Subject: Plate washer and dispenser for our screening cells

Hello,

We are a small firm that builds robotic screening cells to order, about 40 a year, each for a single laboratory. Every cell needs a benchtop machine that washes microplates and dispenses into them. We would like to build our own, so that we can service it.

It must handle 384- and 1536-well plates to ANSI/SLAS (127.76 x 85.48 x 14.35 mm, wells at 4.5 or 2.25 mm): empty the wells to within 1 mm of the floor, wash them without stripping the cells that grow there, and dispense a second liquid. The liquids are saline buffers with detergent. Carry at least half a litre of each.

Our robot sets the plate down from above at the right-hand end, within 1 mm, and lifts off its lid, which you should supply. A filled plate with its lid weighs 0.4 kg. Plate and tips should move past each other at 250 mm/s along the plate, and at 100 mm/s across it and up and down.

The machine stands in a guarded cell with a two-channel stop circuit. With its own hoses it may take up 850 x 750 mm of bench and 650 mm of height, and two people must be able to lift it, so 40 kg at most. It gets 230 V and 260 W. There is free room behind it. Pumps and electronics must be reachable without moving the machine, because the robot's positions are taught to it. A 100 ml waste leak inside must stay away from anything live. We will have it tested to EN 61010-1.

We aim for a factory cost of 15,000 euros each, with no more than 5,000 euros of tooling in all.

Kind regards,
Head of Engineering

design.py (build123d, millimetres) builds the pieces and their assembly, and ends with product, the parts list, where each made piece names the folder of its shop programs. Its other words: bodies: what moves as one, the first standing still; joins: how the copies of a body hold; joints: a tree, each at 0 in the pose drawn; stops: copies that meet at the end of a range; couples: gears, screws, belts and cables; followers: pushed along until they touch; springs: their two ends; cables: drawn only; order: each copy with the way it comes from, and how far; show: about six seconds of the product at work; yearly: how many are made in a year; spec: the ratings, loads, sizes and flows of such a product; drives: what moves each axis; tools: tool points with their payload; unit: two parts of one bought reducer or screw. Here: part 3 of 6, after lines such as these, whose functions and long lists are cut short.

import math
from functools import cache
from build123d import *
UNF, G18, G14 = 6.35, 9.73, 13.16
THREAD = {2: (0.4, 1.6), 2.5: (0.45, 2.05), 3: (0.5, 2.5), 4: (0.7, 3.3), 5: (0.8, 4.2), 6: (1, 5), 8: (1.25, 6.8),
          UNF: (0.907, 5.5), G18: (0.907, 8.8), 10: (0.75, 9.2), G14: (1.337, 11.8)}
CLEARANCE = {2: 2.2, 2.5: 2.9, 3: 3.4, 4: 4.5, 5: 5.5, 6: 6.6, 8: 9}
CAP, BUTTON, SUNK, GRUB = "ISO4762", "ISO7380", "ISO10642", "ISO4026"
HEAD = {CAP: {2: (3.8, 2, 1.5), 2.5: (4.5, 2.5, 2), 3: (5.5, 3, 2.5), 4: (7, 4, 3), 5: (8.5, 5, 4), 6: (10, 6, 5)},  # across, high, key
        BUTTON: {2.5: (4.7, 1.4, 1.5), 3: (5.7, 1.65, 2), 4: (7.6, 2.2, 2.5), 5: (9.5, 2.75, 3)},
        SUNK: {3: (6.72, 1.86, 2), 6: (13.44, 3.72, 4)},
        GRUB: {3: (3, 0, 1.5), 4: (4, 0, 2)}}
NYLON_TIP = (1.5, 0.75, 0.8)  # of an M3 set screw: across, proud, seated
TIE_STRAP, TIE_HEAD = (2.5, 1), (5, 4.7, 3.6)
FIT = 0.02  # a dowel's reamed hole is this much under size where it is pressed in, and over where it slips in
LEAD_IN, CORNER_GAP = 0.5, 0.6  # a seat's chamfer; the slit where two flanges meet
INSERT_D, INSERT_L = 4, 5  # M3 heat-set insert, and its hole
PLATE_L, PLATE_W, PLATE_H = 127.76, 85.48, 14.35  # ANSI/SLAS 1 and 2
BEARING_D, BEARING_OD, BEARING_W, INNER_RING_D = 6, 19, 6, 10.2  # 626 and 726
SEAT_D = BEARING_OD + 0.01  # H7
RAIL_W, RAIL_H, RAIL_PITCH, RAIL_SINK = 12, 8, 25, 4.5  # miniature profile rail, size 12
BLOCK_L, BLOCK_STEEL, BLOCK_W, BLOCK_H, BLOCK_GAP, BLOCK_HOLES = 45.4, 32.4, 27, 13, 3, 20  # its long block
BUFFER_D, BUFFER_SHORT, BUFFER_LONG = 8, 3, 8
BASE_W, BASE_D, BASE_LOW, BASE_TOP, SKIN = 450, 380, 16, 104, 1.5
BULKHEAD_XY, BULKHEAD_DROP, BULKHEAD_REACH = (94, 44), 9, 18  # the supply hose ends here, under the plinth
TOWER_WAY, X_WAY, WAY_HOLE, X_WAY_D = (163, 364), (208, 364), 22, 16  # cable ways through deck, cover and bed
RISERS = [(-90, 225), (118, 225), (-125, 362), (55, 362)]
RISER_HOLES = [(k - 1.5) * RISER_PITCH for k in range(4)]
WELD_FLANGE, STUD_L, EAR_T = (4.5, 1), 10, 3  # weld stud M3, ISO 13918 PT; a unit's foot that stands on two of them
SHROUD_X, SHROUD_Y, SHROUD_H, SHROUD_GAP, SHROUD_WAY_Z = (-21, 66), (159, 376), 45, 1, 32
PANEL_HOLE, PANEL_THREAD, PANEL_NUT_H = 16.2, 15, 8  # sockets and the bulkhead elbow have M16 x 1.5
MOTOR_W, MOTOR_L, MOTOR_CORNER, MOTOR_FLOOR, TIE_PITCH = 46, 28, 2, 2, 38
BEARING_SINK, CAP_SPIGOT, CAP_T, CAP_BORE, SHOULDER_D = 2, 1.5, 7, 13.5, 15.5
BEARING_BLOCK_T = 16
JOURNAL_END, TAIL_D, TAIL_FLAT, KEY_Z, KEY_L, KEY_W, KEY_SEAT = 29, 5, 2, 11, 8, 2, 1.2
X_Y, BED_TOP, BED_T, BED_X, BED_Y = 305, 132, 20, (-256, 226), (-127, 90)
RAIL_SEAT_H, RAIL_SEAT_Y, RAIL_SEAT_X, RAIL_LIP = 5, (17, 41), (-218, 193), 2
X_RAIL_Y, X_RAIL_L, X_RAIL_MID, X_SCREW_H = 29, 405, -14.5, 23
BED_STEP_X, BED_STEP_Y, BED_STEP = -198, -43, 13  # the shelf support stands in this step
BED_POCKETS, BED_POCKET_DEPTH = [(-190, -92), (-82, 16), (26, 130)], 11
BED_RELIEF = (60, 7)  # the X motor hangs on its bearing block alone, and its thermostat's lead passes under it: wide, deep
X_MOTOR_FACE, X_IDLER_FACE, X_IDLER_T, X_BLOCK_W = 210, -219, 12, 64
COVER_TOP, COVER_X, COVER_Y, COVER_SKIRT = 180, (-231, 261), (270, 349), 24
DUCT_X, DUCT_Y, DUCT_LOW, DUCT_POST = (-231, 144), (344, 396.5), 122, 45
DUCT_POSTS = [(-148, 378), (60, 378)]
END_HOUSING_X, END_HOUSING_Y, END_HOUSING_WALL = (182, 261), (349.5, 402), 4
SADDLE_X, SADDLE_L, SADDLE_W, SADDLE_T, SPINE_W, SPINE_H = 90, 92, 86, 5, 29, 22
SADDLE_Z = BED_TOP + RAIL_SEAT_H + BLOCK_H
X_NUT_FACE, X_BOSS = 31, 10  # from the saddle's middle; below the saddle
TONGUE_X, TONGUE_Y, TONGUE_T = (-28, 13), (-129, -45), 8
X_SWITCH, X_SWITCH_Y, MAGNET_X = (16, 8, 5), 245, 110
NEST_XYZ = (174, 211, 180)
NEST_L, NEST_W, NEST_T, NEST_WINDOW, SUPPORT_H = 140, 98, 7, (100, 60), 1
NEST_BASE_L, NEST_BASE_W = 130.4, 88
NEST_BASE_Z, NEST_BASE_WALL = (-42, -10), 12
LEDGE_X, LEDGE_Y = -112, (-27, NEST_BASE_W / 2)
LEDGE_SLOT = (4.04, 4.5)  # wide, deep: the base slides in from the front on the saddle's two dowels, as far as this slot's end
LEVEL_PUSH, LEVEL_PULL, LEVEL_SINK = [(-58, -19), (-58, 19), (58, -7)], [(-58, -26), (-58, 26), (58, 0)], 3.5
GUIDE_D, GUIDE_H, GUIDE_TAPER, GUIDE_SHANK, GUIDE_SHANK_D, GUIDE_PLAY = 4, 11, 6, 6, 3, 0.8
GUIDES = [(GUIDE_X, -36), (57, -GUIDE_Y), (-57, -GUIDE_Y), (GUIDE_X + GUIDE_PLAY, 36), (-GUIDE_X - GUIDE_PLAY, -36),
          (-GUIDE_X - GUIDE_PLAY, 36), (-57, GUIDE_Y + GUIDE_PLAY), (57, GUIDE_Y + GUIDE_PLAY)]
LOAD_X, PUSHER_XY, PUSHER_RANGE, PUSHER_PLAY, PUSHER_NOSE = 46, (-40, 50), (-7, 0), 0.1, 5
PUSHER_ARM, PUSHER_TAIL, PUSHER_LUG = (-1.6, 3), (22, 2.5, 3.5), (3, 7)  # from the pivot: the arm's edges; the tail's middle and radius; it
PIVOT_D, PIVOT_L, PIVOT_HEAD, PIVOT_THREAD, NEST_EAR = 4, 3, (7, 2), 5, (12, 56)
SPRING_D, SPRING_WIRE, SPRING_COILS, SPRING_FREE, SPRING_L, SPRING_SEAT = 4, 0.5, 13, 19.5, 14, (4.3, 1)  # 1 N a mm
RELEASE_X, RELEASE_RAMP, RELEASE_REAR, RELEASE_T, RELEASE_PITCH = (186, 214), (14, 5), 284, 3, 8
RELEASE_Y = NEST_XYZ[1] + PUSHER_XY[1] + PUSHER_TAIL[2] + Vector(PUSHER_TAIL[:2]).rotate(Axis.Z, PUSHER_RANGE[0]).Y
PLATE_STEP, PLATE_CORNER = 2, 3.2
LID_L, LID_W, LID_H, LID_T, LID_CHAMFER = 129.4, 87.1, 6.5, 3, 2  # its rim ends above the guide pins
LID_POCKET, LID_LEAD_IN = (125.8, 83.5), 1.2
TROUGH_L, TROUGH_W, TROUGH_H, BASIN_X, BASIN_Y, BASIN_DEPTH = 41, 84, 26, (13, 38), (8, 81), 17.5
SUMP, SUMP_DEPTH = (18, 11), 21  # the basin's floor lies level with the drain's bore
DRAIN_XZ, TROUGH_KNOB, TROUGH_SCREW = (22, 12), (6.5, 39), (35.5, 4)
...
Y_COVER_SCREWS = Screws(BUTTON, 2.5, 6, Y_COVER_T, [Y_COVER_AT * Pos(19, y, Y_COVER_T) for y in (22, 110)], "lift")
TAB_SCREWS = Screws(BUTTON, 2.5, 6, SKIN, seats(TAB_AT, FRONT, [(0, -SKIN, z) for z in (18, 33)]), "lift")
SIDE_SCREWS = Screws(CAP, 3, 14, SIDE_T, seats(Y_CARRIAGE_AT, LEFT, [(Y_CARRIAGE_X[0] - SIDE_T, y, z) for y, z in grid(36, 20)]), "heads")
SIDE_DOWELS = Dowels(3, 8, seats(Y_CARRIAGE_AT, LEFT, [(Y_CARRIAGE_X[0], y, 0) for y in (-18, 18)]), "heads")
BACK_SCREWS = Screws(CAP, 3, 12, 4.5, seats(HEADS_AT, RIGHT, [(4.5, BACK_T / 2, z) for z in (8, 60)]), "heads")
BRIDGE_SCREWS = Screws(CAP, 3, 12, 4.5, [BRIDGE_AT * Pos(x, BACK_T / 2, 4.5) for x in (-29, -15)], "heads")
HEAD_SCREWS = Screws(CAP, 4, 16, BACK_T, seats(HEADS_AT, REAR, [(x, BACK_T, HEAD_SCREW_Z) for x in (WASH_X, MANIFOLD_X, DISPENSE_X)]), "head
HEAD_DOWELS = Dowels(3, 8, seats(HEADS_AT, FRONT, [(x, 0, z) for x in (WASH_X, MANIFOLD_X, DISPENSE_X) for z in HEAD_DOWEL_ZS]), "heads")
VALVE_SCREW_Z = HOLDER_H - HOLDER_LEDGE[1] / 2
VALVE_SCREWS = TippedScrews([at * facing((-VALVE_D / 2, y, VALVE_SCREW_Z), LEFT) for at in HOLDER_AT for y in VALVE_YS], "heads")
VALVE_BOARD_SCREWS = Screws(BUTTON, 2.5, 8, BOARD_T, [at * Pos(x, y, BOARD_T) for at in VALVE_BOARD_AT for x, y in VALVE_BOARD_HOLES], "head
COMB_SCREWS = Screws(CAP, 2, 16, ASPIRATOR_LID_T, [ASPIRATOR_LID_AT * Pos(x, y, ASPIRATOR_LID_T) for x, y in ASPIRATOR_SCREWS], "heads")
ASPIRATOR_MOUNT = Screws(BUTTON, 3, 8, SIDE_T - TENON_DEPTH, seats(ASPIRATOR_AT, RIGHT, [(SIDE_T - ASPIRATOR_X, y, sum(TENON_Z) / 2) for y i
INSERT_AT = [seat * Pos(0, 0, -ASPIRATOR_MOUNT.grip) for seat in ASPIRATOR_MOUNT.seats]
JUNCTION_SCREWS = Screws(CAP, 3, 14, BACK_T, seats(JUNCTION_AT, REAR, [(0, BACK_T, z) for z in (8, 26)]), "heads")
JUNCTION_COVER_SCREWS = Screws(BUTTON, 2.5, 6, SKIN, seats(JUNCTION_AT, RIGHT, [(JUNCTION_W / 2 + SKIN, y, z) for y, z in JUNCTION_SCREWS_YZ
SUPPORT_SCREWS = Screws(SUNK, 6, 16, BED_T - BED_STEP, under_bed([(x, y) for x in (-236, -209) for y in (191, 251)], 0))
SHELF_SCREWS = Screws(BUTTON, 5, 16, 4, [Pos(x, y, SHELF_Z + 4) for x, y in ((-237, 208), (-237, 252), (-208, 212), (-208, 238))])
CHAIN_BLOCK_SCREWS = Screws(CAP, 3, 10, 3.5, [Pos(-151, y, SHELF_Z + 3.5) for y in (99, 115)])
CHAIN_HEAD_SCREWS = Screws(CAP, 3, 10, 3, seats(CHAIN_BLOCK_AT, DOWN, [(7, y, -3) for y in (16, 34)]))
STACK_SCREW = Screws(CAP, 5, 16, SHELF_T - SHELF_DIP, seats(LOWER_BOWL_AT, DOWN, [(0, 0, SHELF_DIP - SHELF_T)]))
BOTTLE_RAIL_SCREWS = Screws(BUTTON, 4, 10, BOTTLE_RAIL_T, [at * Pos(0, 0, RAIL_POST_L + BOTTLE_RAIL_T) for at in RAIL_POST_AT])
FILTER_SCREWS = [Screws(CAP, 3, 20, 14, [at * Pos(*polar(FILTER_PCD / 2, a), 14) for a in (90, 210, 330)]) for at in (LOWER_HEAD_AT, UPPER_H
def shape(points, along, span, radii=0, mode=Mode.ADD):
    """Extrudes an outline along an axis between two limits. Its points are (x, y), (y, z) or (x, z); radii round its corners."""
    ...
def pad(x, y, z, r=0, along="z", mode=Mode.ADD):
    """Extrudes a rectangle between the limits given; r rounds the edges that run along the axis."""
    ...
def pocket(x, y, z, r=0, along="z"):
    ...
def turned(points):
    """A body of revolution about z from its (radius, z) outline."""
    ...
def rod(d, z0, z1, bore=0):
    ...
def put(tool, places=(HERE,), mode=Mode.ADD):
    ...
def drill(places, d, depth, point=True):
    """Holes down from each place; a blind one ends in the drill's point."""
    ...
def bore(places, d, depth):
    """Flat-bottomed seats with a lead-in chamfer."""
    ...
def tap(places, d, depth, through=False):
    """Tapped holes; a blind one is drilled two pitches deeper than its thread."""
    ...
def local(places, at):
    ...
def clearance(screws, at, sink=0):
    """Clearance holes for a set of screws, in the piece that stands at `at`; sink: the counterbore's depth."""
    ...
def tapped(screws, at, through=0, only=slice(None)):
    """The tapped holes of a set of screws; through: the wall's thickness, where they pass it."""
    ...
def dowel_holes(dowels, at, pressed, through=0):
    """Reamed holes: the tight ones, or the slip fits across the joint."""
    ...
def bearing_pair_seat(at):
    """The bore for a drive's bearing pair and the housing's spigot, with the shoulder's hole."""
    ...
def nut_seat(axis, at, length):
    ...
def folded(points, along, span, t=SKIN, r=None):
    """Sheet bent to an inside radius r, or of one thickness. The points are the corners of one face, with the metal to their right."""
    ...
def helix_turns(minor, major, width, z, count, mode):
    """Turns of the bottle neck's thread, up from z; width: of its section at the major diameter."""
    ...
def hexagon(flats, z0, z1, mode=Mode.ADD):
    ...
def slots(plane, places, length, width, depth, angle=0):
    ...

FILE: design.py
# ---------------------------------------------------------------- X stage
def make_bed():
    with BuildPart() as bed:
        pad(BED_X, BED_Y, (-BED_T, 0), 3)
        for side in (-1, 1):
            pad(RAIL_SEAT_X, sorted(side * y for y in RAIL_SEAT_Y), (0, RAIL_SEAT_H))
            pad(RAIL_SEAT_X, sorted(side * y for y in (RAIL_SEAT_Y[0], X_RAIL_Y - RAIL_W / 2)), (RAIL_SEAT_H, RAIL_SEAT_H + RAIL_LIP))
        pocket((BED_X[0] - 10, BED_STEP_X), (BED_Y[0] - 10, BED_STEP_Y), (-BED_STEP, 0), 5.5)
        pocket((X_MOTOR_FACE, BED_X[1] + 10), about(BED_RELIEF[0]), (-BED_RELIEF[1], 0), 5.5)
        for x in BED_POCKETS:
            pocket(x, (-52, 44), (-BED_T, BED_POCKET_DEPTH - BED_T), 10.5)
            pocket(x, (-120, -93), (-BED_T, BED_POCKET_DEPTH - BED_T), 10.5)
        tapped(X_RAIL_SCREWS, BED_AT)
        clearance(BED_SCREWS, BED_AT)
        clearance(SUPPORT_SCREWS, BED_AT)
        for screws in (X_MOTOR_BLOCK_SCREWS, X_IDLER_SCREWS, END_HOUSING_SCREWS, COLUMN_SCREWS):
            clearance(screws, BED_AT, BED_T - screws.grip)
        for dowels in (X_DOWELS, COLUMN_DOWELS):
            dowel_holes(dowels, BED_AT, True)
        tapped(DUCT_SCREWS, BED_AT)
        tapped(X_SWITCH_SCREWS, BED_AT)
        tap([Pos(x, y - X_Y, 0) for x, y in DUCT_POSTS], 3, 7)
        drill([at * Pos(4, 0, 0) for at in local(X_SWITCH_AT, BED_AT)], 4.2, BED_T, False)
        for (x, y), d in ((TOWER_WAY, COLUMN_BORE), (X_WAY, X_WAY_D)):
            drill([Pos(x, y - X_Y, 0)], d, BED_T, False)
    return bed.part


def make_x_motor_block():
    with BuildPart() as block:
        pad((-BEARING_BLOCK_T, 0), about(X_BLOCK_W), (0, COVER_TOP - SKIN - BED_TOP))
        bearing_pair_seat(X_MOTOR_BLOCK_AT.inverse() * DRIVE_AT["X"])
        tapped(TIE_SCREWS["X"], X_MOTOR_BLOCK_AT, BEARING_BLOCK_T)
        for screws in (X_MOTOR_BLOCK_SCREWS, X_COVER_SCREWS, RELEASE_SCREWS):
            tapped(screws, X_MOTOR_BLOCK_AT)
        dowel_holes(X_DOWELS, X_MOTOR_BLOCK_AT, False)
    return block.part


def make_x_idler_block():
    with BuildPart() as block:
        pad((-X_IDLER_T, 0), about(X_BLOCK_W), (0, COVER_TOP - SKIN - BED_TOP))
        bore([facing((0, 0, X_SCREW_H), RIGHT)], SEAT_D, X_IDLER_T - 2)
        drill([facing((0, 0, X_SCREW_H), RIGHT)], SHOULDER_D, X_IDLER_T, False)
        tapped(X_IDLER_SCREWS, X_IDLER_AT)
        tapped(X_COVER_SCREWS, X_IDLER_AT)
        dowel_holes(X_DOWELS, X_IDLER_AT, False)
    return block.part


def make_saddle():
    axis = BED_TOP + X_SCREW_H - SADDLE_Z
    with BuildPart() as saddle:
        x, y = about(SADDLE_L), about(SADDLE_W)
        shape([(TONGUE_X[0], TONGUE_Y[0]), (TONGUE_X[1], TONGUE_Y[0]), (TONGUE_X[1], y[0]), (x[1], y[0]), (x[1], -SPINE_W / 2),
               (X_NUT_FACE, -SPINE_W / 2), (X_NUT_FACE, SPINE_W / 2), (x[1], SPINE_W / 2), (x[1], y[1]), (x[0], y[1]), (x[0], y[0]), (TONGUE_X[0], y[0])],
              "z", (0, SADDLE_T), [2, 2, 3.5, 2, 0, 0, 0, 0, 2, 2, 2, 3.5])
        pad(TONGUE_X, TONGUE_Y, (0, TONGUE_T), 2)
        pad((x[0], X_NUT_FACE), about(SPINE_W), (0, SPINE_H))
        pad((-2, X_NUT_FACE), about(SPINE_W), (-X_BOSS - 2, 0))
        pocket((x[0] - 10, -2), about(17), (0, axis + 8), 5.5)  # the screw's channel
        nut_seat("X", SADDLE_AT, X_NUT_FACE + 6)
        clearance(SADDLE_SCREWS, SADDLE_AT)
        clearance(TONGUE_SCREWS, SADDLE_AT, TONGUE_T)
        dowel_holes(TONGUE_DOWELS, SADDLE_AT, True, TONGUE_T)
        drill([Pos(RISERS[1][0] + RISER_HOLES[1] - SADDLE_X, RISERS[1][1] - X_Y, TONGUE_T)], 11, TONGUE_T, False)  # a bed screw's way in
        tapped(TROUGH_SCREWS, SADDLE_AT, TONGUE_T)
        tap(local([TROUGH_AT * Pos(*TROUGH_KNOB, 0)], SADDLE_AT), 4, TONGUE_T, True)
    return saddle.part


def make_x_cover():
    depth, end = COVER_Y[1] - COVER_Y[0], COVER_X[1]
    with BuildPart() as cover:
        folded([(0, -COVER_SKIRT), (0, 0), (depth, 0)], "x", (COVER_X[0], end - 2 * SKIN))
        folded([(COVER_X[0], 0), (end, 0), (end, -COVER_SKIRT)], "y", (2 * SKIN, depth))
        pad((end - 2 * SKIN, end), (0, SKIN), (-COVER_SKIRT, -2 * SKIN))
        pad((end - SKIN, end), (SKIN + CORNER_GAP, depth), (-COVER_SKIRT, -2 * SKIN))
        for screws in (X_COVER_SCREWS, RELEASE_SCREWS):
            clearance(screws, X_COVER_AT)
    return cover.part


def make_duct_cover():
    with BuildPart() as cover:
        folded([(DUCT_Y[0] - DUCT_Y[1], 0), (0, 0), (0, DUCT_LOW - COVER_TOP + SKIN)], "x", DUCT_X)
        drill([Pos(x, y - DUCT_Y[1], 0) for x, y in DUCT_POSTS], CLEARANCE[3], SKIN, False)
        clearance(DUCT_SCREWS, DUCT_AT)
    return cover.part


def make_end_housing():
    length, depth, height = END_HOUSING_X[1] - END_HOUSING_X[0], END_HOUSING_Y[1] - END_HOUSING_Y[0], COVER_TOP - BED_TOP
    wall = END_HOUSING_WALL
    with BuildPart() as housing:
        shape([(0, 0), (depth - 16, 0), (depth - 16, 10), (depth, 16), (depth, height), (0, height)], "x", (0, length), [0, 0, 6.5, 0, 0, 0])
        pocket((14, length - wall), (wall, depth - 20), (0, height - wall), 6.5)
        pocket((36, length - 12), (0, wall), (0, 34))  # the leads' way from the motor
        chamfer(housing.faces().sort_by(Axis.Z)[-1].edges(), 1)
        tapped(END_HOUSING_SCREWS, END_HOUSING_AT)
    return housing.part


# ---------------------------------------------------------------- nest and trough
def make_nest_base():
    low, top = NEST_BASE_Z
    with BuildPart() as base:
        pad(about(NEST_BASE_L), about(NEST_BASE_W), NEST_BASE_Z, 2)
        left, front = -NEST_BASE_L / 2, LEDGE_Y[0]
        shape([(LEDGE_X, front), (left, front), (left, front - 12), (0, front - 12), (0, LEDGE_Y[1]), (LEDGE_X, LEDGE_Y[1])], "z", (low, SADDLE_Z - NEST_XYZ[2]), [2, 8.5, 0, 0, 0, 2])
        pocket(about(NEST_BASE_L - 2 * NEST_BASE_WALL), about(NEST_BASE_W - 20), (low + 3, top), 8.5)  # drip pan
        pocket(about(NEST_BASE_L - 10), (-NEST_BASE_W / 2, 0.6 - NEST_BASE_W / 2), (low + 4, top + 10), 3.5, "y")
        tapped(PULL_SCREWS, NEST_AT)
        tapped(TONGUE_SCREWS, NEST_AT, SADDLE_Z - NEST_XYZ[2] - low)
        x, y, z = local(TONGUE_DOWELS.faces, NEST_AT)[0].position
        slots(Plane.XY.offset(z), [(x, y + NEST_BASE_W / 2)], NEST_BASE_W + LEDGE_SLOT[0], *LEDGE_SLOT, 90)
        drill([facing((MAGNET_X - NEST_XYZ[0], X_SWITCH_Y - NEST_XYZ[1], low), DOWN)], 4.1, 2, False)
    return base.part


def make_nest():
    top, (left, right), (front, rear), ear = -SUPPORT_H, about(NEST_L), about(NEST_W), about(NEST_EAR[0], PUSHER_XY[0])
    z = (top - NEST_T, top)
    with BuildPart() as nest:
        shape([(left, front), (right, front), (right, rear), (ear[1], rear), (ear[1], NEST_EAR[1]), (ear[0], NEST_EAR[1]), (ear[0], rear), (left, rear)],
              "z", z, [3, 3, 3, 3.5, 3, 3, 3.5, 3])
        pocket(about(NEST_WINDOW[0]), about(NEST_WINDOW[1]), z, 8.5)
        drill([Pos(*xy, top) for xy in GUIDES], GUIDE_SHANK_D - FIT, NEST_T, False)
        dowel_holes(SUPPORT_DOWELS, NEST_AT, True, NEST_T)
        tap([Pos(*xy, top) for xy in LEVEL_PUSH], PUSH_SCREWS.d, NEST_T, True)
        clearance(PULL_SCREWS, NEST_AT, LEVEL_SINK)
        # the pusher's pivot and its spring's bore
        tap([Pos(*PUSHER_XY, top)], 3, NEST_T, True)
        drill(local([SPRING_AT * Pos(0, 0, SPRING_L)], NEST_AT), SPRING_SEAT[0], SPRING_L)
    return nest.part


def make_pusher():
    (front, rear), (x, y, r), (lug, deep) = PUSHER_ARM, PUSHER_TAIL, PUSHER_LUG
    corner = Vector(PLATE_CORNER - PLATE_L / 2, PLATE_W / 2 - PLATE_CORNER) + Vector(polar(PLATE_CORNER, 135)) - Vector(PUSHER_XY)
    inner, outer = (corner + Vector(polar(PUSHER_NOSE / 2, angle)) for angle in (45, 225))
    heel, hub, bevel = outer + Vector(polar(4, 135)), PIVOT_D / 2 + 3, r * math.tan(math.radians(22.5))
    outline = [((inner.X, inner.Y), 0.5), ((inner.X, front), 1.6), ((-9, front), 3), ((0, -hub), 5), ((9, y - r), 3), ((x + r, y - r), 2), ((x + r, y + r), r - 0.01),
               ((x - bevel, y + r), r), ((x - bevel - y - r + rear, rear), 1.6), ((0, hub), 5), ((heel.X, rear), 4), ((heel.X, heel.Y), 2), ((outer.X, outer.Y), 0.5)]
    with BuildPart() as pusher:
        shape([p for p, _ in outline], "z", (-deep, PIVOT_L - PUSHER_PLAY), [radius for _, radius in outline])
        pocket((2 * heel.X, x - r), about(8 * hub), (-deep, PUSHER_PLAY))
        pocket((0, 2 * x), (-hub, lug), (-deep, PUSHER_PLAY))
        drill([Pos(0, 0, PIVOT_L)], PIVOT_D + 0.1, PIVOT_L, False)
        put(rod(SPRING_SEAT[0], 0, SPRING_L), local([SPRING_AT], PUSHER_AT), CUT)
    return pusher.part


def make_nest_spring():
    with BuildPart() as spring:
        Cylinder(SPRING_D / 2, SPRING_L, align=LOW)
        Hole(SPRING_D / 2 - SPRING_WIRE)
    return spring.part


def make_release_cam():
    length, depth, (run, rise) = RELEASE_X[1] - RELEASE_X[0], RELEASE_REAR - RELEASE_Y, RELEASE_RAMP
    with BuildPart() as cam:
        shape([(0, rise), (run, 0), (length, 0), (length, depth), (0, depth)], "z", (0, RELEASE_T), [1, 6, 2, 2, 2])
        clearance(RELEASE_SCREWS, RELEASE_AT)
    return cam.part


@cache
def make_guide_pin():
    shank = GUIDE_SHANK_D / 2
    with BuildPart() as pin:
        add(turned([(0, -GUIDE_SHANK), (shank - 0.3, -GUIDE_SHANK), (shank, LEAD_IN - GUIDE_SHANK), (shank, 0), (GUIDE_D / 2, 0),
                    (GUIDE_D / 2, GUIDE_H - GUIDE_TAPER), (0.8, GUIDE_H), (0, GUIDE_H)]))
    return pin.part


def make_plate_lid():
    with BuildPart() as lid:
        pad(about(LID_L), about(LID_W), (LID_T - LID_H, LID_T), 4)
        chamfer(lid.faces().sort_by(Axis.Z)[-1].edges(), LID_CHAMFER)
        pocket(about(LID_POCKET[0]), about(LID_POCKET[1]), (LID_T - LID_H, 0), 3)
        chamfer(lid.faces().sort_by(Axis.Z)[0].inner_wires()[0].edges(), LID_LEAD_IN)
    return lid.part


def make_trough():
    with BuildPart() as trough:
        pad((0, TROUGH_L), (0, TROUGH_W), (0, TROUGH_H), 1.5)
        pocket(BASIN_X, BASIN_Y, (TROUGH_H - BASIN_DEPTH, TROUGH_H), 4.5)
        pocket(about(SUMP[0], DRAIN_XZ[0]), (BASIN_Y[0], BASIN_Y[0] + SUMP[1]), (TROUGH_H - SUMP_DEPTH, TROUGH_H), 4.5)
        tap([facing((DRAIN_XZ[0], 0, DRAIN_XZ[1]), FRONT)], G14, BASIN_Y[0] + 2.5, True)
        drill([Pos(*TROUGH_KNOB, TROUGH_H)], CLEARANCE[4], TROUGH_H, False)
        clearance(TROUGH_SCREWS, TROUGH_AT)
    return trough.part


# ---------------------------------------------------------------- tower
def switch_slots(switches, at, away):
    """The wall of each slot that lies next to the rail keeps its switch straight; away: from the rail."""
    length, width, depth = SWITCH_SLOT
    aside = Pos(Vector(away) * (width - LIMIT_SWITCH[1] - 0.1) / 2)
    for place in local(switches, at):
        slots(Plane(aside * place).offset(depth), [(0, 0)], length, width, depth)


def make_column():
    half, inner, boss = COLUMN_W / 2, COLUMN_POCKET_W / 2, COLUMN_BOSS_W / 2
    low, high = COLUMN_POCKET_Z
    with BuildPart() as column:
        shape([(COLUMN_FOOT, 0), (half, 0), (half, COLUMN_H), (-half, COLUMN_H), (-half, COLUMN_CHIN), (COLUMN_FOOT, COLUMN_CHIN)],
              "x", (0, COLUMN_T), [0, 0, 0, 0, 0, 5.5])
        shape([(-inner, low), (inner, low), (inner, COLUMN_H), (boss, COLUMN_H), (boss, high), (-boss, high), (-boss, COLUMN_H), (-inner, COLUMN_H)],
              "x", (COLUMN_WEB, COLUMN_T), [8.5, 8.5, 0, 0, 4, 4, 0, 0], CUT)
        drill([facing((TOWER_WAY[0] - COLUMN_X, TOWER_WAY[1] - Z_Y, 0), DOWN)], COLUMN_BORE, low + 4, False)
        a, b = COLUMN_PAD_Z
        shape([(inner + 1, a - 8), (half, a - 8), (half, a - 4), (half + COVER_PLAY, a), (half + COVER_PLAY, b), (half, b + 4), (half, b + 8), (inner + 1, b + 8)],
              "x", (COLUMN_PAD_X, COLUMN_T), [0, 0, 8.5, 0, 0, 8.5, 0, 0])
        switch_slots(Z_SWITCH_AT, COLUMN_AT, REAR)
        tapped(Z_RAIL_SCREWS, COLUMN_AT, COLUMN_WEB)
        tapped(Z_SWITCH_SCREWS, COLUMN_AT, COLUMN_WEB - SWITCH_SLOT[2])
        for screws in (COLUMN_SCREWS, HEAD_PLATE_SCREWS, FOOT_BLOCK_SCREWS, GUSSET_SCREWS):
            tapped(screws, COLUMN_AT)
        dowel_holes(COLUMN_DOWELS, COLUMN_AT, False)
        dowel_holes(HEAD_PLATE_DOWELS, COLUMN_AT, True)
        drill([at * Pos(SWITCH_LEAD_X, 0, 0) for at in local(Z_SWITCH_AT, COLUMN_AT)], 3.6, COLUMN_WEB, False)
    return column.part


def make_z_head_plate():
    with BuildPart() as plate:
        pad(HEAD_PLATE_X, about(HEAD_PLATE_W), (-BEARING_BLOCK_T, 0), 2)
        bearing_pair_seat(HERE)
        tapped(TIE_SCREWS["Z"], HEAD_PLATE_AT, BEARING_BLOCK_T)
        clearance(HEAD_PLATE_SCREWS, HEAD_PLATE_AT, 6)
        dowel_holes(HEAD_PLATE_DOWELS, HEAD_PLATE_AT, False)
        tapped(STAGE_COVER_SCREWS, HEAD_PLATE_AT)
    return plate.part


def make_z_foot_block():
    with BuildPart() as block:
        pad(FOOT_BLOCK_X, about(FOOT_BLOCK_W), (0, FOOT_BLOCK_T), 2)
        bore([Pos(0, 0, FOOT_BLOCK_T)], SEAT_D, FOOT_BLOCK_T - 1.5)
        drill([Pos(0, 0, FOOT_BLOCK_T)], SHOULDER_D, FOOT_BLOCK_T, False)
        clearance(FOOT_BLOCK_SCREWS, FOOT_BLOCK_AT)
    return block.part


def make_z_carriage():
    z, half = about(Z_CARRIAGE_H), Z_CARRIAGE_W / 2
    (left, right), (reach, boss) = Z_CARRIAGE_X, Z_BOSS
    with BuildPart() as carriage:
        shape([(left, -half), (right, -half), (right, -boss), (reach, -boss), (reach, boss), (right, boss), (right, half), (left, half)],
              "z", z, [1, 1, 6.5, 1, 1, 6.5, 1, 1])
        pocket((-reach, reach + 10), about(2 * boss + 12), (z[1] - Z_RECESS, z[1]), 4.5)
        nut_seat("Z", Z_CARRIAGE_AT, Z_CARRIAGE_H)
        clearance(Z_CARRIAGE_SCREWS, Z_CARRIAGE_AT, 6)
        for screws in (Y_BODY_SCREWS, Z_FACE_SCREWS):
            tapped(screws, Z_CARRIAGE_AT)
        tap(local([CLIP_POST_AT], Z_CARRIAGE_AT), 4, 9.5)
        dowel_holes(Y_BODY_DOWELS, Z_CARRIAGE_AT, True)
    return carriage.part


def make_stage_cover():
    width, depth = TOWER_SEAM - TOWER_X[0], TOWER_Y[1] - TOWER_Y[0]
    hem, top, bend = TOWER_NOTCH[0][1] - TOWER_LOW, TOWER_TOP - TOWER_LOW, 2 * SKIN
    wall = [(bend, hem), *[(x, z - TOWER_LOW) for x, z in TOWER_NOTCH], (width, 0), (width, top - SKIN - CORNER_GAP), (bend, top - SKIN - CORNER_GAP)]
    with BuildPart() as cover:
        folded([(width, 0), (0, 0), (0, depth), (width, depth)], "z", (hem, top - bend))
        folded([(0, hem), (0, top), (width, top)], "y", (bend, depth - bend))
        pad((bend, width), (0, depth), (top - SKIN, top))
        for y in ((0, SKIN), (depth - SKIN, depth)):
            shape(wall, "y", y)
        clearance(STAGE_COVER_SCREWS, STAGE_COVER_AT)
        drill(local(GROMMET_AT, STAGE_COVER_AT), GROMMET_HOLE, SKIN, False)
        drill(local([STAGE_SOCKET_AT], STAGE_COVER_AT), STAGE_SOCKET_HOLE, SKIN, False)
    return cover.part


def make_gusset_cover():
    seam, ridge, depth = TOWER_SEAM + 0.3 - TOWER_X[1], TOWER_RIDGE - TOWER_X[1], TOWER_Y[1] - TOWER_Y[0]
    knee, top, bend = TOWER_KNEE - TOWER_LOW, TOWER_TOP - TOWER_LOW, 2 * SKIN
    slope = Plane((0, 0, knee), x_dir=(ridge, 0, top - knee), z_dir=(top - knee, 0, -ridge))
    lean, under = ridge / (top - knee), (SKIN + CORNER_GAP) / slope.z_dir.X
    with BuildPart() as cover:
        folded([(seam, depth), (0, depth), (0, 0), (seam, 0)], "z", (0, knee - 2))
        folded([(ridge, top), (0, knee), (0, 0)], "y", (bend, depth - bend))
        with BuildSketch(slope):
            with Locations((10, 0)):
                Rectangle(math.hypot(ridge, top - knee) - 10, depth, align=(Align.MIN, Align.MIN if slope.y_dir.Y > 0 else Align.MAX))
        extrude(amount=-SKIN)
        for y in ((0, SKIN), (depth - SKIN, depth)):
            shape([(seam, 0), (-bend, 0), (-bend, knee + (under - bend) / lean), (seam, knee + (under + seam) / lean)], "y", y)
        clearance(GUSSET_SCREWS, GUSSET_AT)
        drill(local([HOSE_GROMMET_AT], GUSSET_AT), GROMMET_HOLE, SKIN, False)
    return cover.part


# ---------------------------------------------------------------- Y stage
def make_y_body():
    half = MOTOR_W / 2
    with BuildPart() as body:
        pad((-half, half + Y_WALL), (0, Y_INSIDE + BEARING_BLOCK_T), about(MOTOR_W))
        pocket((-half, half), (-10, Y_INSIDE), about(MOTOR_W - 2 * Y_FLANGE), 6.5, "x")
        bearing_pair_seat(Y_AT.inverse() * DRIVE_AT["Y"])
        switch_slots(Y_SWITCH_AT, Y_AT, DOWN)
        tapped(Y_RAIL_SCREWS, Y_AT, Y_WALL)
        tapped(Y_SWITCH_SCREWS, Y_AT, Y_WALL - SWITCH_SLOT[2])
        tapped(Y_COVER_SCREWS, Y_AT, Y_FLANGE)
        for screws in (TIE_SCREWS["Y"], Y_END_SCREWS, TAB_SCREWS):
            tapped(screws, Y_AT)
        clearance(Y_BODY_SCREWS, Y_AT, Y_WALL - Y_BODY_SCREWS.grip)
        dowel_holes(Y_BODY_DOWELS, Y_AT, False, Y_WALL)
        drill(local(Y_LEAD_AT, Y_AT), 3.6, Y_FLANGE + 1, False)  # the switches' leads
    return body.part


def make_y_end_plate():
    with BuildPart() as plate:
        pad(about(MOTOR_W), (-Y_END_T, 0), about(MOTOR_W), MOTOR_CORNER, "y")
        for s in (-1, 1):  # two sunk panels leave a rib on the diagonal
            shape([(s * 17, s * 17), (s * -14, s * 17), (s * 17, s * -14)], "y", (-Y_END_T, 0.6 - Y_END_T), [4.5, 1.6, 1.6], CUT)
        bore([facing((0, 0, 0), REAR)], SEAT_D, BEARING_W + 1)
        clearance(Y_END_SCREWS, Y_AT)
    return plate.part


def make_y_carriage():
    with BuildPart() as carriage:
        pad(Y_CARRIAGE_X, about(Y_CARRIAGE_L), about(Y_CARRIAGE_H))
        nut_seat("Y", Y_CARRIAGE_AT, Y_CARRIAGE_L)
        clearance(Y_CARRIAGE_SCREWS, Y_CARRIAGE_AT, 13)
        tapped(SIDE_SCREWS, Y_CARRIAGE_AT)
        dowel_holes(SIDE_DOWELS, Y_CARRIAGE_AT, True)
    return carriage.part


def make_y_cover():
    with BuildPart() as cover:
        pad(about(MOTOR_W), (-Y_END_T, Y_INSIDE + BEARING_BLOCK_T + MOTOR_L), (0, Y_COVER_T), 1.5)
        clearance(Y_COVER_SCREWS, Y_COVER_AT)
    return cover.part


def make_brass_tab():
    with BuildPart() as tab:
        shape([(-3.5, -1), (9, -1), (9, 4), (4, 4), (4, 38), (-3.5, 38)], "y", (-SKIN, 0), 1)
        clearance(TAB_SCREWS, TAB_AT)
    return tab.part

# ---------------------------------------------------------------- heads
def make_side_plate():
    with BuildPart() as plate:
        shape(SIDE_OUTLINE, "x", (0, SIDE_T), [1, 1, 3.5, 1, 3.5, 1, 1, 3.5, 1, 3])
        clearance(SIDE_SCREWS, HEADS_AT)
        clearance(BACK_SCREWS, HEADS_AT, SIDE_T)
        pocket((0, TENON_DEPTH), (TIPS_Y - 10, TIPS_Y + TENON_Y[1]), [ASPIRATOR_Z + z for z in TENON_Z], 2.7, "x")
        clearance(ASPIRATOR_MOUNT, HEADS_AT)
        dowel_holes(SIDE_DOWELS, HEADS_AT, False, SIDE_T)
    return plate.part


def make_back_plate():
    with BuildPart() as plate:
        pad((-BACK_W, 0), (0, BACK_T), (0, BACK_H))
        drill([facing((VACUUM_WAY[0], 0, VACUUM_WAY[1]), FRONT)], HOSE_BUSH_D, BACK_T, False)  # the vacuum hose's way
        for screws in (HEAD_SCREWS, JUNCTION_SCREWS):
            clearance(screws, HEADS_AT)
        for screws in (BACK_SCREWS, BRIDGE_SCREWS):
            tapped(screws, HEADS_AT)
        dowel_holes(HEAD_DOWELS, HEADS_AT, True, BACK_T)
    return plate.part


def make_bridge():
    x, y = DISTRIBUTOR_XY
    with BuildPart() as bridge:
        pad((-BRIDGE_W, 0), (BRIDGE_FRONT, BACK_T), (0, BRIDGE_T), 1)
        slots(Plane.XY.offset(BRIDGE_T), [(x, y - 10)], 20 + DISTRIBUTOR_NECK + 0.1, DISTRIBUTOR_NECK + 0.1, BRIDGE_T, 90)
        tap([facing((-BRIDGE_W, y, BRIDGE_T / 2), LEFT)], 3, BRIDGE_W + x, True)
        clearance(BRIDGE_SCREWS, BRIDGE_AT, BRIDGE_T)
    return bridge.part


@cache
def make_valve_holder():
    (front, rear), (riser, back, top), (reach, thick) = HOLDER_Y, HOLDER_RISER, HOLDER_LEDGE
    at, side = HOLDER_AT[0], -HOLDER_W / 2
    with BuildPart() as holder:
        shape([(front, 0), (rear, 0), (rear, HOLDER_H + 1), (back, HOLDER_H + 1), (back, top), (riser, top), (riser, HOLDER_H), (front, HOLDER_H)],
              "x", about(HOLDER_W), [3, 0, 3.2, 0, 0, 0, 0, 0])
        pad((-reach, side), (front, riser), (HOLDER_H - thick, HOLDER_H))
        drill([Pos(0, y, HOLDER_H) for y in VALVE_YS], VALVE_D + 0.1, HOLDER_H - HOLDER_FLOOR, False)
        drill([Pos(0, y, HOLDER_H) for y in VALVE_YS], 4.5, HOLDER_H, False)
        tap([facing((-reach, y, VALVE_SCREW_Z), LEFT) for y in VALVE_YS], VALVE_SCREWS.d, reach, True)
        slots(Plane.XZ.offset(-front), [(0, 12)], 15, 5.5, 1.5, 90)  # finger grip
        tapped(VALVE_BOARD_SCREWS, at, thick, slice(2))
        tapped(HEAD_SCREWS, at, back - riser, slice(1))
        dowel_holes(HEAD_DOWELS, at, False, back - riser)
    return holder.part


def make_wash_manifold():
    core = THREAD[UNF][1]
    with BuildPart() as manifold:
        shape(MANIFOLD_OUTLINE, "x", about(MANIFOLD_W), [2, 2, 2, 4.5, 0, 0, 0])
        for place, d, depth in ((PURGE_PORT, 4.2, 41), (PLUG_PORT, 4.1, 46), *[(p, 3.2, 13) for p in MANIFOLD_PORTS]):
            tap([place], UNF, 9.5, True)  # 1/4-28 UNF port
            drill([place], core, 11, False)
            drill([place], d, depth)
        drill([PURGE_PORT], core, 17)  # past the gallery
        drill([facing((-MANIFOLD_W / 2, y, MANIFOLD_GALLERY_Z), LEFT) for y in MANIFOLD_OUTLETS], STUB_D + 0.05, MANIFOLD_W / 2, False)
        slots(Plane.XY.offset(MANIFOLD_OUTLINE[-1][1]), [(0, MANIFOLD_SLOT[0])], *MANIFOLD_SLOT[1:], 90)
        tapped(HEAD_SCREWS, MANIFOLD_AT, only=slice(1, 2))
        dowel_holes(HEAD_DOWELS, MANIFOLD_AT, False)
    return manifold.part


@cache
def make_manifold_stub():
    with BuildPart() as stub:
        Cylinder(STUB_D / 2, STUB_L, align=LOW)
        Hole(STUB_BORE / 2)
    return stub.part


def make_distributor():
    neck, (flange, thick), rim = DISTRIBUTOR_NECK / 2, DISTRIBUTOR_FLANGE, DISTRIBUTOR_D / 2
    a, b, c, d = DISTRIBUTOR_Z
    with BuildPart() as body:
        add(turned([(0, thick), (flange / 2, thick), (flange / 2, 0), (neck, 0), (neck, a), (rim, b), (rim, c), (rim + d - c, d), (0, d)]))
        tap([Pos(0, 0, thick)], UNF, 9.5, True)  # 1/4-28 UNF port
        drill([Pos(0, 0, thick)], THREAD[UNF][1], 17)
        tap(BRANCHES, 3, BRANCH_THREAD, True)
        drill(BRANCHES, THREAD[3][1], BRANCH_SEAT)
        drill(BRANCHES, 1.2, 18)
        tap([facing((0, 0, d), DOWN)], 3, 7)
    return body.part


def make_aspirator_body():
    with BuildPart() as body:
        pad(about(ASPIRATOR_W), about(ASPIRATOR_L), (0, ASPIRATOR_H), 2)
        pad((0, TENON_DEPTH - ASPIRATOR_X), TENON_Y, (TENON_Z[0] + TENON_PLAY / 2, TENON_Z[1] - TENON_PLAY / 2), 3, "x")
        drill(local(INSERT_AT, ASPIRATOR_AT), INSERT_D, INSERT_L + 1)
        slots(Plane.XY.offset(ASPIRATOR_H), [(0, 0)], CHAMBER[1], CHAMBER[0], ASPIRATOR_H - PIN_SEAT, 90)
        rebate = 2 * (GASKET_W + GASKET_PLAY)
        slots(Plane.XY.offset(ASPIRATOR_H), [(0, 0)], CHAMBER[1] + rebate, CHAMBER[0] + rebate, GASKET_SQUEEZED, 90)
        # While the pins are bonded, a drilled comb holds their tips to 0.05 in place and height.
        drill([facing((0, y, 0), DOWN) for y in PIN_YS], PIN_D + 0.05, PIN_SEAT, False)
        tapped(COMB_SCREWS, ASPIRATOR_AT)
    return body.part


def make_aspirator_gasket():
    with BuildPart() as gasket:
        with BuildSketch():
            SlotOverall(CHAMBER[1] + 2 * GASKET_W, CHAMBER[0] + 2 * GASKET_W, rotation=90)
            SlotOverall(CHAMBER[1], CHAMBER[0], rotation=90, mode=CUT)
        extrude(amount=GASKET_T)
    return gasket.part


def make_aspirator_lid():
    with BuildPart() as lid:
        pad(about(ASPIRATOR_W), about(ASPIRATOR_L), (0, ASPIRATOR_LID_T), 2)
        mouth = local([VACUUM_NUT_AT], ASPIRATOR_LID_AT)
        put(rod(VACUUM_BOSS[0], -VACUUM_BOSS[1], 0), mouth)
        tap(mouth, UNF, 9.5, True)  # 1/4-28 UNF port
        drill(mouth, THREAD[UNF][1], 11)
        drill(mouth, CHAMBER[0], ASPIRATOR_LID_T + VACUUM_BOSS[1], False)
        clearance(COMB_SCREWS, ASPIRATOR_LID_AT)
    return lid.part


@cache
def make_aspirator_pin():
    with BuildPart() as pin:
        Cylinder(PIN_D / 2, PIN_FREE + PIN_SEAT, align=LOW)
        Hole(PIN_BORE / 2)
    return pin.part


def junction_outline(x):
    shape([(-JUNCTION_D, 0), (0, 0), (0, JUNCTION_H), (-JUNCTION_D, JUNCTION_H)], "x", x, [2, 0, JUNCTION_R + 4, JUNCTION_R])


def make_junction_box():
    with BuildPart() as box:
        junction_outline(about(JUNCTION_W))
        pocket((JUNCTION_WALL - JUNCTION_W / 2, JUNCTION_W), JUNCTION_ROOM_Y, JUNCTION_ROOM_Z, 3.5, "x")  # the leads' room
        pocket(about(SERVICE_SOCKET[0]), (-JUNCTION_D, 9 - JUNCTION_D), about(SERVICE_SOCKET[1], SERVICE_Z), 2.6, "y")
        tap([Pos(0, HEAD_SOCKET_Y, JUNCTION_H)], 10, JUNCTION_H - JUNCTION_ROOM_Z[1], True)
        drill([facing((x, y, 0), DOWN) for x, y in JUNCTION_OUTLETS], LEAD_BUSH_D, JUNCTION_ROOM_Z[0], False)
        tap([facing((-JUNCTION_W / 2, 4 - JUNCTION_D, SERVICE_Z + 4), LEFT)], 3, 4, True)
        for screws in (JUNCTION_SCREWS, JUNCTION_COVER_SCREWS):
            tapped(screws, JUNCTION_AT)
    return box.part


def make_junction_cover():
    with BuildPart() as cover:
        junction_outline((JUNCTION_W / 2, JUNCTION_W / 2 + SKIN))
        clearance(JUNCTION_COVER_SCREWS, JUNCTION_AT)
    return cover.part


# ---------------------------------------------------------------- shelf
def make_shelf_support():
    width, depth, height = SUPPORT_X[1] - SUPPORT_X[0], SUPPORT_Y[1] - SUPPORT_Y[0], SHELF_Z - BED_TOP + BED_STEP
    nose, nose_h = SUPPORT_NOSE
    with BuildPart() as support:
        pad((0, width), (nose, depth), (0, height))
        shape([(0, 0), (width, 0), (width, nose_h), (22, nose_h), (0, nose_h - 16)], "y", (1, nose))
        shape([(2, 0), (width - 4, 0), (width - 4, nose_h), (22, nose_h), (2, nose_h - 14.5)], "y", (0, 1))
        pocket((0, width), (0, SUPPORT_SEAM[2]), about(SUPPORT_SEAM[1], SUPPORT_SEAM[0]))
        pocket((0, width - 8), (nose + 4, depth - 6), (17, height - 19), 6.5, "x")
        tapped(SUPPORT_SCREWS, SUPPORT_AT)
        tapped(SHELF_SCREWS, SUPPORT_AT)
    return support.part


def make_shelf():
    width, depth = SHELF_X[1] - SHELF_X[0], SHELF_Y[1] - SHELF_Y[0]

    def top(xy):
        return SHELF_AT.inverse() * Pos(*xy, SHELF_Z + SHELF_T)

    with BuildPart() as shelf:
        pad((0, width), (0, depth), (0, SHELF_T), 4)
        pocket((SHELF_RIM, width - SHELF_RIM), (SHELF_RIM, depth - SHELF_RIM), (SHELF_T - SHELF_DIP, SHELF_T), 5.5)
        drill([top(xy) for xy in BOTTLES], BOTTLE_D + 2, SEAT_DIP, False)
        slots(Plane.XY.offset(SHELF_T), [tuple(top(HANDLE_XY).position)[:2]], *HANDLE, SHELF_T)
        slots(Plane.XY.offset(SHELF_T), [tuple(top(SHELF_WAY_XY).position)[:2]], *SHELF_WAY, SHELF_T)  # the air lines' way
        tap(local(RAIL_POST_AT, SHELF_AT), 4, SHELF_T - SHELF_DIP, True)
        clearance(STACK_SCREW, SHELF_AT)
        for screws in (SHELF_SCREWS, CHAIN_BLOCK_SCREWS):
            clearance(screws, SHELF_AT, SHELF_T)
    return shelf.part


def make_bottle_rail():
    with BuildPart() as guard:
        shape(BOTTLE_RAIL, "z", (0, BOTTLE_RAIL_T), [4, 4, 4, 4, 4, 4, 0, 0, 2, 0])
        drill([Pos(*xy, BOTTLE_RAIL_T) for xy in BOTTLES], BOTTLE_D + 2, BOTTLE_RAIL_T, False)
        clearance(BOTTLE_RAIL_SCREWS, BOTTLE_RAIL_AT)
    return guard.part


def make_chain_block():
    width, depth = CHAIN_BLOCK_X[1] - CHAIN_BLOCK_X[0], CHAIN_BLOCK_Y[1] - CHAIN_BLOCK_Y[0]
    ends = [facing((CHAIN_AIR_X - CHAIN_BLOCK_X[0], y, CHAIN_BLOCK_H / 2), way) for y, way in ((0, FRONT), (depth, REAR))]
    with BuildPart() as block:
        pad((0, width), (0, depth), (0, CHAIN_BLOCK_H), 2)
        tap(ends, G18, 8, True)
        drill(ends[:1], THREAD[G18][1], depth, False)
        tapped(CHAIN_BLOCK_SCREWS, CHAIN_BLOCK_AT)
        tapped(CHAIN_HEAD_SCREWS, CHAIN_BLOCK_AT)
    return block.part


@cache
def make_bottle_cap():
    crest, relief, thread_end = CAP_MINOR / 2, NECK_SIZE / 2 + 0.25, CAP_ROOM - CAP_RELIEF
    with BuildPart() as cap:
        add(turned([(crest + CAP_CHAMFER, 0), (CAP_D / 2, 0), (CAP_D / 2, CAP_H - 1), (CAP_D / 2 - 1, CAP_H), (0, CAP_H), (0, CAP_ROOM),
                    (relief, CAP_ROOM), (relief, thread_end), (crest + CAP_CHAMFER, thread_end), (crest, thread_end - CAP_CHAMFER), (crest, CAP_CHAMFER)]))
        helix_turns(CAP_MINOR - 0.4, CAP_MAJOR, CAP_ROOT, -NECK_PITCH, 5, CUT)
        with BuildSketch(Plane.XY.offset(CAP_H)):
            with PolarLocations(CAP_D / 2 + 3.8, CAP_FLUTES):
                Circle(4.5)
        extrude(amount=5 - CAP_H, mode=CUT)
        tap(CAP_PORTS, UNF, CAP_H - CAP_ROOM, True)  # 1/4-28 UNF ports
    return cap.part


@cache
def make_filter_bowl():
    foot, step = BOWL_FOOT
    with BuildPart() as bowl:
        add(turned([(0, 0), (foot / 2, 0), (foot / 2, step), (BOWL_D / 2 - 1, step), (BOWL_D / 2, step + 1), (BOWL_D / 2, BOWL_H - 1),
                    (BOWL_D / 2 - 1, BOWL_H), (0, BOWL_H)]))
        # inside: the seat of the screens, the 47 mm membrane and the O-ring, and the room under them
        drill([Pos(0, 0, BOWL_H)], *MEMBRANE_SEAT, False)
        drill([Pos(0, 0, BOWL_H)], FILTER_ROOM, BOWL_ROOM, False)
        side_port(BOWL_D, INLET_ANGLE, BOWL_PORT_Z)
        tap([Rot(X=180)], 5, 10)
        tapped(FILTER_SCREWS[0], LOWER_BOWL_AT)
    return bowl.part


@cache
def make_filter_screen():
    with BuildPart() as screen:
        with BuildSketch():
            Circle(SCREEN_D / 2)
            for k in range(SCREEN_RINGS + 1):
                with PolarLocations(k * SCREEN_PITCH, 6 * k or 1):
                    Circle(SCREEN_HOLE / 2, mode=CUT)
        extrude(amount=SCREEN_T)
    return screen.part


def side_port(d, angle, z):
    drill([radial(d / 2, angle, z)], SPOT_D, SPOT_DEPTH, False)
    tap([radial(d / 2 - SPOT_DEPTH, angle, z)], 5, 6, True)
    drill([radial(d / 2, angle, z)], THREAD[5][1], (d - FILTER_ROOM) / 2 + 1)


def filter_head(size, screws, at, *ports):
    d, height = size
    add(turned([(FILTER_ROOM / 2, 0), (d / 2 - 1, 0), (d / 2, 1), (d / 2, height - 1), (d / 2 - 1, height), (0, height), (0, HEAD_ROOM), (FILTER_ROOM / 2, HEAD_ROOM)]))
    for angle in (COCK_ANGLE, *ports):
        side_port(d, angle, HEAD_PORT_Z)
    clearance(screws, at, height)


def make_lower_filter_head():
    with BuildPart() as head:
        filter_head(LOWER_HEAD, FILTER_SCREWS[0], LOWER_HEAD_AT, OUTLET_ANGLE)
        tap([Pos(0, 0, LOWER_HEAD[1])], 5, 6)
    return head.part


def make_upper_filter_head():
    top = UPPER_HEAD[1]
    with BuildPart() as head:
        filter_head(UPPER_HEAD, FILTER_SCREWS[1], UPPER_HEAD_AT, PURGE_ANGLE, REAR_COCK_ANGLE)
        drill([Pos(0, 0, top)], 4.5, top, False)
        tap([Pos(*tuple(p.position)[:2], top) for p in local(WING_AT, UPPER_HEAD_AT)], 4, 10.5)
    return head.part


def make_filter_neck():
    d, height = NECK
    with BuildPart() as neck:
        Cylinder(d / 2, height, align=LOW)
        chamfer(neck.edges().filter_by(GeomType.CIRCLE), LEAD_IN)
        Hole(CLEARANCE[5] / 2)
    return neck.part


def make_filter_lid():
    d, height = STACK_LID
    with BuildPart() as lid:
        Cylinder(d / 2, height, align=LOW)
        chamfer(lid.edges().filter_by(GeomType.CIRCLE), 1)
        tap([Pos(0, 0, height)], 5, height, True)
        drill([Rot(X=180)], 12, RING_ROOM, False)
        drill(local(WING_AT, STACK_LID_AT), CLEARANCE[4], height, False)
    return lid.part


# ---------------------------------------------------------------- bought: fasteners
@cache
def make_fastener(bought):
    norm, size = bought.split()
    d, length = (float(n) for n in size.lstrip("M").split("x"))
    tip = min(0.12 * d, 0.6)
    with BuildPart() as fastener:
        if norm == "ISO2338":
            Cylinder(d / 2, length, align=LOW)
            chamfer(fastener.edges().filter_by(GeomType.CIRCLE), d / 10)
        elif norm == "ROD":
            add(rod(d, -length, 0))
        else:
            across, high, key = HEAD[norm][d]
            r = across / 2
            head = {CAP: [(d / 2, 0), (r, 0), (r, 0.9 * high), (0.9 * r, high), (0, high)],
                    BUTTON: [(d / 2, 0), (r, 0), (r, 0.15 * high), (0.91 * r, 0.4 * high), (0.45 * r, high), (0, high)],
                    SUNK: [(d / 2, -high), (r, 0), (0, 0)], GRUB: [(r, 0), (0, 0)]}[norm]
            add(turned([(0, -length), (d / 2 - tip, -length), (d / 2, tip - length), *head]))
            hexagon(key, head[-1][1] - 0.4 * d, head[-1][1], CUT)
    return fastener.part


@cache
def make_nut(d, flats, high):
    with BuildPart() as nut:
        hexagon(flats, 0, high)
        add(turned([(d / 2, 0), (flats / 2, 0), (0.6 * flats, 0.08 * flats), (0.6 * flats, high - 0.08 * flats), (flats / 2, high), (d / 2, high)]), mode=Mode.INTERSECT)
    return nut.part


@cache
def make_lock_nut(d, flats, high, overall):
    with BuildPart() as nut:
        add(make_nut(d, flats, high))
        add(turned([(d / 2, high), (0.47 * flats, high), (0.47 * flats, (high + overall) / 2), (0.4 * flats, overall), (d / 2, overall)]))
    return nut.part


@cache
def make_ring(d, z0, z1, bore_d=0):
    with BuildPart() as ring:
        add(rod(d, z0, z1, bore_d))
    return ring.part


@cache
def make_clinch_nut():
    with BuildPart() as nut:
        add(turned([(1.5, -0.9), (2.1, -0.9), (2.1, 0), (3.15, 0), (3.15, 1.5), (1.5, 1.5)]))
    return nut.part


@cache
def make_earth_tag():
    with BuildPart() as tag:
        add(rod(8, 0, 0.8, 4.3))
        pad((3, 8), about(3), (0, 0.8))
        put(rod(4, 0, 7, 2), [facing((7, 0, 2), RIGHT)])
    return tag.part


@cache
def make_hex_post(d, flats, length, female):
    with BuildPart() as post:
        hexagon(flats, 0, length)
        add(rod(d, -2 * d, 0))
        if female:
            drill([Pos(0, 0, length)], d, 8, False)
    return post.part


@cache
def make_shroud_post():
    with BuildPart() as post:
        hexagon(5.5, 0, SHROUD_H)
        drill([Pos(0, 0, SHROUD_H), Rot(X=180)], 3, 8, False)
    return post.part


@cache
def make_weld_stud():  # ISO 13918 PT
    with BuildPart() as stud:
        add(rod(WELD_FLANGE[0], 0, WELD_FLANGE[1]))
        add(rod(3, 0, STUD_L))
    return stud.part


def make_pivot_screw():
    across, high = PIVOT_HEAD
    with BuildPart() as screw:
        add(turned([(0, -PIVOT_THREAD), (1.5, -PIVOT_THREAD), (1.5, 0), (PIVOT_D / 2, 0), (PIVOT_D / 2, PIVOT_L), (across / 2, PIVOT_L),
                    (across / 2, PIVOT_L + high - 0.3), (across / 2 - 0.3, PIVOT_L + high), (0, PIVOT_L + high)]))
        hexagon(2, PIVOT_L + 0.4, PIVOT_L + high, CUT)
    return screw.part


def make_p_clip():
    loop = facing((CLIP_REACH, -CLIP_W / 2, CLIP_D / 2 + CLIP_T), REAR)
    with BuildPart() as clip:
        pad((-5, CLIP_REACH), about(CLIP_W), (0, 2 * CLIP_T))
        put(rod(CLIP_D + 2 * CLIP_T - 0.1, 0, CLIP_W), [loop])
        put(rod(CLIP_D, 0, CLIP_W), [loop], CUT)
        drill([Pos(0, 0, 2 * CLIP_T)], 4.4, 2 * CLIP_T, False)
    return clip.part


@cache
def make_cable_tie(bundle):
    r, (width, t), (head_l, head_w, head_h) = bundle / 2, TIE_STRAP, TIE_HEAD
    with BuildPart() as tie:
        with Locations((-r - t / 2, 0, -r - head_h / 2)):
            Box(head_l, head_w, head_h)
            fillet(tie.edges().filter_by(Axis.Z), head_l / 5)
            fillet(tie.faces().sort_by(Axis.Z)[0].edges(), t / 3)
            Box(2 * t, width + 0.6, head_h, mode=CUT)  # the slot for the tail
            Box(t, width, head_h)  # the tail, cut flush
        with BuildSketch(Plane.XZ):
            Circle(r + t)
            Rectangle(r + t, r + t, align=Align.MAX)
            Circle(r, mode=CUT)
            Rectangle(r, r, align=Align.MAX, mode=CUT)
        extrude(amount=width / 2, both=True)
    return tie.part


@cache
def make_tipped_screw():
    across, out, seat = NYLON_TIP
    with BuildPart() as screw:
        add(rod(VALVE_SCREWS.d, out, VALVE_SCREWS.length))
        chamfer(screw.edges().filter_by(GeomType.CIRCLE), 0.3)
        add(rod(across, out, out + seat), mode=CUT)
        hexagon(HEAD[GRUB][VALVE_SCREWS.d][2], VALVE_SCREWS.length - 1.8, VALVE_SCREWS.length, CUT)
    return screw.part


@cache
def make_nylon_tip():
    across, out, seat = NYLON_TIP
    with BuildPart() as tip:
        Cylinder(across / 2, out + seat, align=LOW)
        chamfer(tip.edges().sort_by(Axis.Z)[0], 0.08 * across)
    return tip.part


@cache
def make_thumb_screw(d, length, across, high):
    with BuildPart() as screw:
        add(turned([(0, -length), (d / 2, -length), (d / 2, 0), (across / 2 - 1, 0), (across / 2 - 1, high / 3), (across / 2, high / 3),
                    (across / 2, high - LEAD_IN), (across / 2 - LEAD_IN, high), (0, high)]))
    return screw.part


@cache
def make_wing_screw():  # DIN 316 M4 x 20
    with BuildPart() as screw:
        add(turned([(0, -20), (2, -20), (2, 0), (4, 0), (3.5, 4.6), (0, 4.6)]))
        for s in (-1, 1):
            shape([(s * 2, 1), (s * 4, 1), (s * 10.5, 8), (s * 8, 11), (s * 2, 4.5)], "y", about(2.3), [0, 0, 1.5, 1.5, 0])
    return screw.part


@cache
def make_key():  # DIN 6885 A
    with BuildPart() as key:
        with BuildSketch():
            SlotOverall(KEY_L, KEY_W)
        extrude(amount=KEY_W)
    return key.part


@cache
def make_buffer(high):
    with BuildPart() as buffer:
        Cone(0.42 * BUFFER_D, BUFFER_D / 2, high, align=HIGH)
    return buffer.part


@cache
def make_o_ring(bore_d, cord):
    with BuildPart() as ring:
        Torus((bore_d + cord) / 2, cord / 2)
    return ring.part


@cache
def make_grommet(hole, bore_d, lip=1.5):
    with BuildPart() as grommet:
        rim = hole / 2 + lip
        add(turned([(bore_d / 2, 2), (rim, 2), (rim, 0), (hole / 2, 0), (hole / 2, -SKIN), (rim, -SKIN), (rim, -SKIN - 2), (bore_d / 2, -SKIN - 2)]))
    return grommet.part


def make_stage_socket():  # M23
    with BuildPart() as socket:
        add(turned([(7, -PANEL_THREAD), (10, -PANEL_THREAD), (10, 0), (13, 0), (13, STAGE_FLANGE), (11.5, STAGE_FLANGE), (11.5, STAGE_FLANGE + 10),
                    (0, STAGE_FLANGE + 10), (0, -5), (7, -5)]))
    return socket.part


def make_stage_plug():  # M23
    with BuildPart() as plug:
        add(turned([(11.5, 0), (13.5, 0), (13.5, 20), (12, 20), (12, 40), (9, STAGE_PLUG_L), (5, STAGE_PLUG_L), (5, STAGE_PLUG_L - 5), (0, STAGE_PLUG_L - 5),
                    (0, 10.5), (11.5, 10.5)]))
    return plug.part


def make_bulkhead():
    top, out = PANEL_THREAD + COLLAR_L, facing((0, 0, -BULKHEAD_DROP), FRONT)
    with BuildPart() as elbow:
        add(turned([(0, -BULKHEAD_DROP - 4), (5, -BULKHEAD_DROP - 4), (5, -2), (10, -2), (10, 0), (8, 0), (8, PANEL_THREAD), (4.5, PANEL_THREAD), (4.5, top), (0, top)]))
        put(rod(6, 0, BULKHEAD_REACH), [out])
        add(rod(3, -BULKHEAD_DROP - 2, top), mode=CUT)
        put(rod(2.8, 0, BULKHEAD_REACH), [out], CUT)
    return elbow.part


def make_head_socket():  # M8 A, front mounting
    flats, high = HEAD_FLANGE
    with BuildPart() as socket:
        hexagon(flats, 0, high)
        add(rod(10, -HEAD_SOCKET_L, 0))
        add(rod(6, -HEAD_SOCKET_L - 3, 0))  # solder cups
        drill([Pos(0, 0, high)], 8, 7, False)
    return socket.part


def make_head_plug():  # M8 A
    across, high = HEAD_RING
    with BuildPart() as plug:
        add(turned([(0, -6.5), (4, -6.5), (4, 0), (across / 2, 0), (across / 2, high), (4, high), (4, high + 1), (4.5, high + 1), (4.5, high + 8), (3.2, HEAD_PLUG_L), (0, HEAD_PLUG_L)]))
    return plug.part


@cache
def make_bush(hole, wall, bore_d):
    with BuildPart() as bush:
        r, inner = hole / 2, bore_d / 2
        add(turned([(inner, -wall), (r - 0.2, -wall), (r + 0.15, 1 - wall), (r + 0.15, 0), (r + 1, 0), (r + 1, 1), (inner + 1, 1), (inner, 0)]))
    return bush.part


@cache
def make_foot():
    with BuildPart() as foot:
        add(turned([(0, -15), (12.6, -15), (15, -2), (15, 0), (4, 0), (4, 20), (0, 20)]))
    return foot.part


# ---------------------------------------------------------------- bought: guides and drives
def rail_section(play):
    w, waist, h = RAIL_W / 2 + play, RAIL_W / 2 - 1 + play, RAIL_H + play
    side = [(w, 0), (w, 3.6), (waist, 4.6), (waist, 5.4), (w, 6.4), (w, h)]
    return side + [(-y, z) for y, z in side[::-1]]


@cache
def make_rail(length):
    with BuildPart() as rail:
        shape(rail_section(0), "x", about(length))
        with Locations(*[(x, 0, RAIL_H) for x in rail_holes(length)]):
            CounterBoreHole(1.75, 3, RAIL_SINK)
    return rail.part


@cache
def make_rail_block():
    with BuildPart() as block:
        pad(about(BLOCK_STEEL), about(BLOCK_W), (BLOCK_GAP, BLOCK_H))
        pad(about(BLOCK_L), about(BLOCK_W - 0.8), (BLOCK_GAP, BLOCK_H - 0.5))
        shape(rail_section(0.1), "x", about(BLOCK_L), mode=CUT)
        drill([Pos(x, y, BLOCK_H) for x, y in grid(BLOCK_HOLES, BLOCK_HOLES)], 3, 3.5, False)
    return block.part
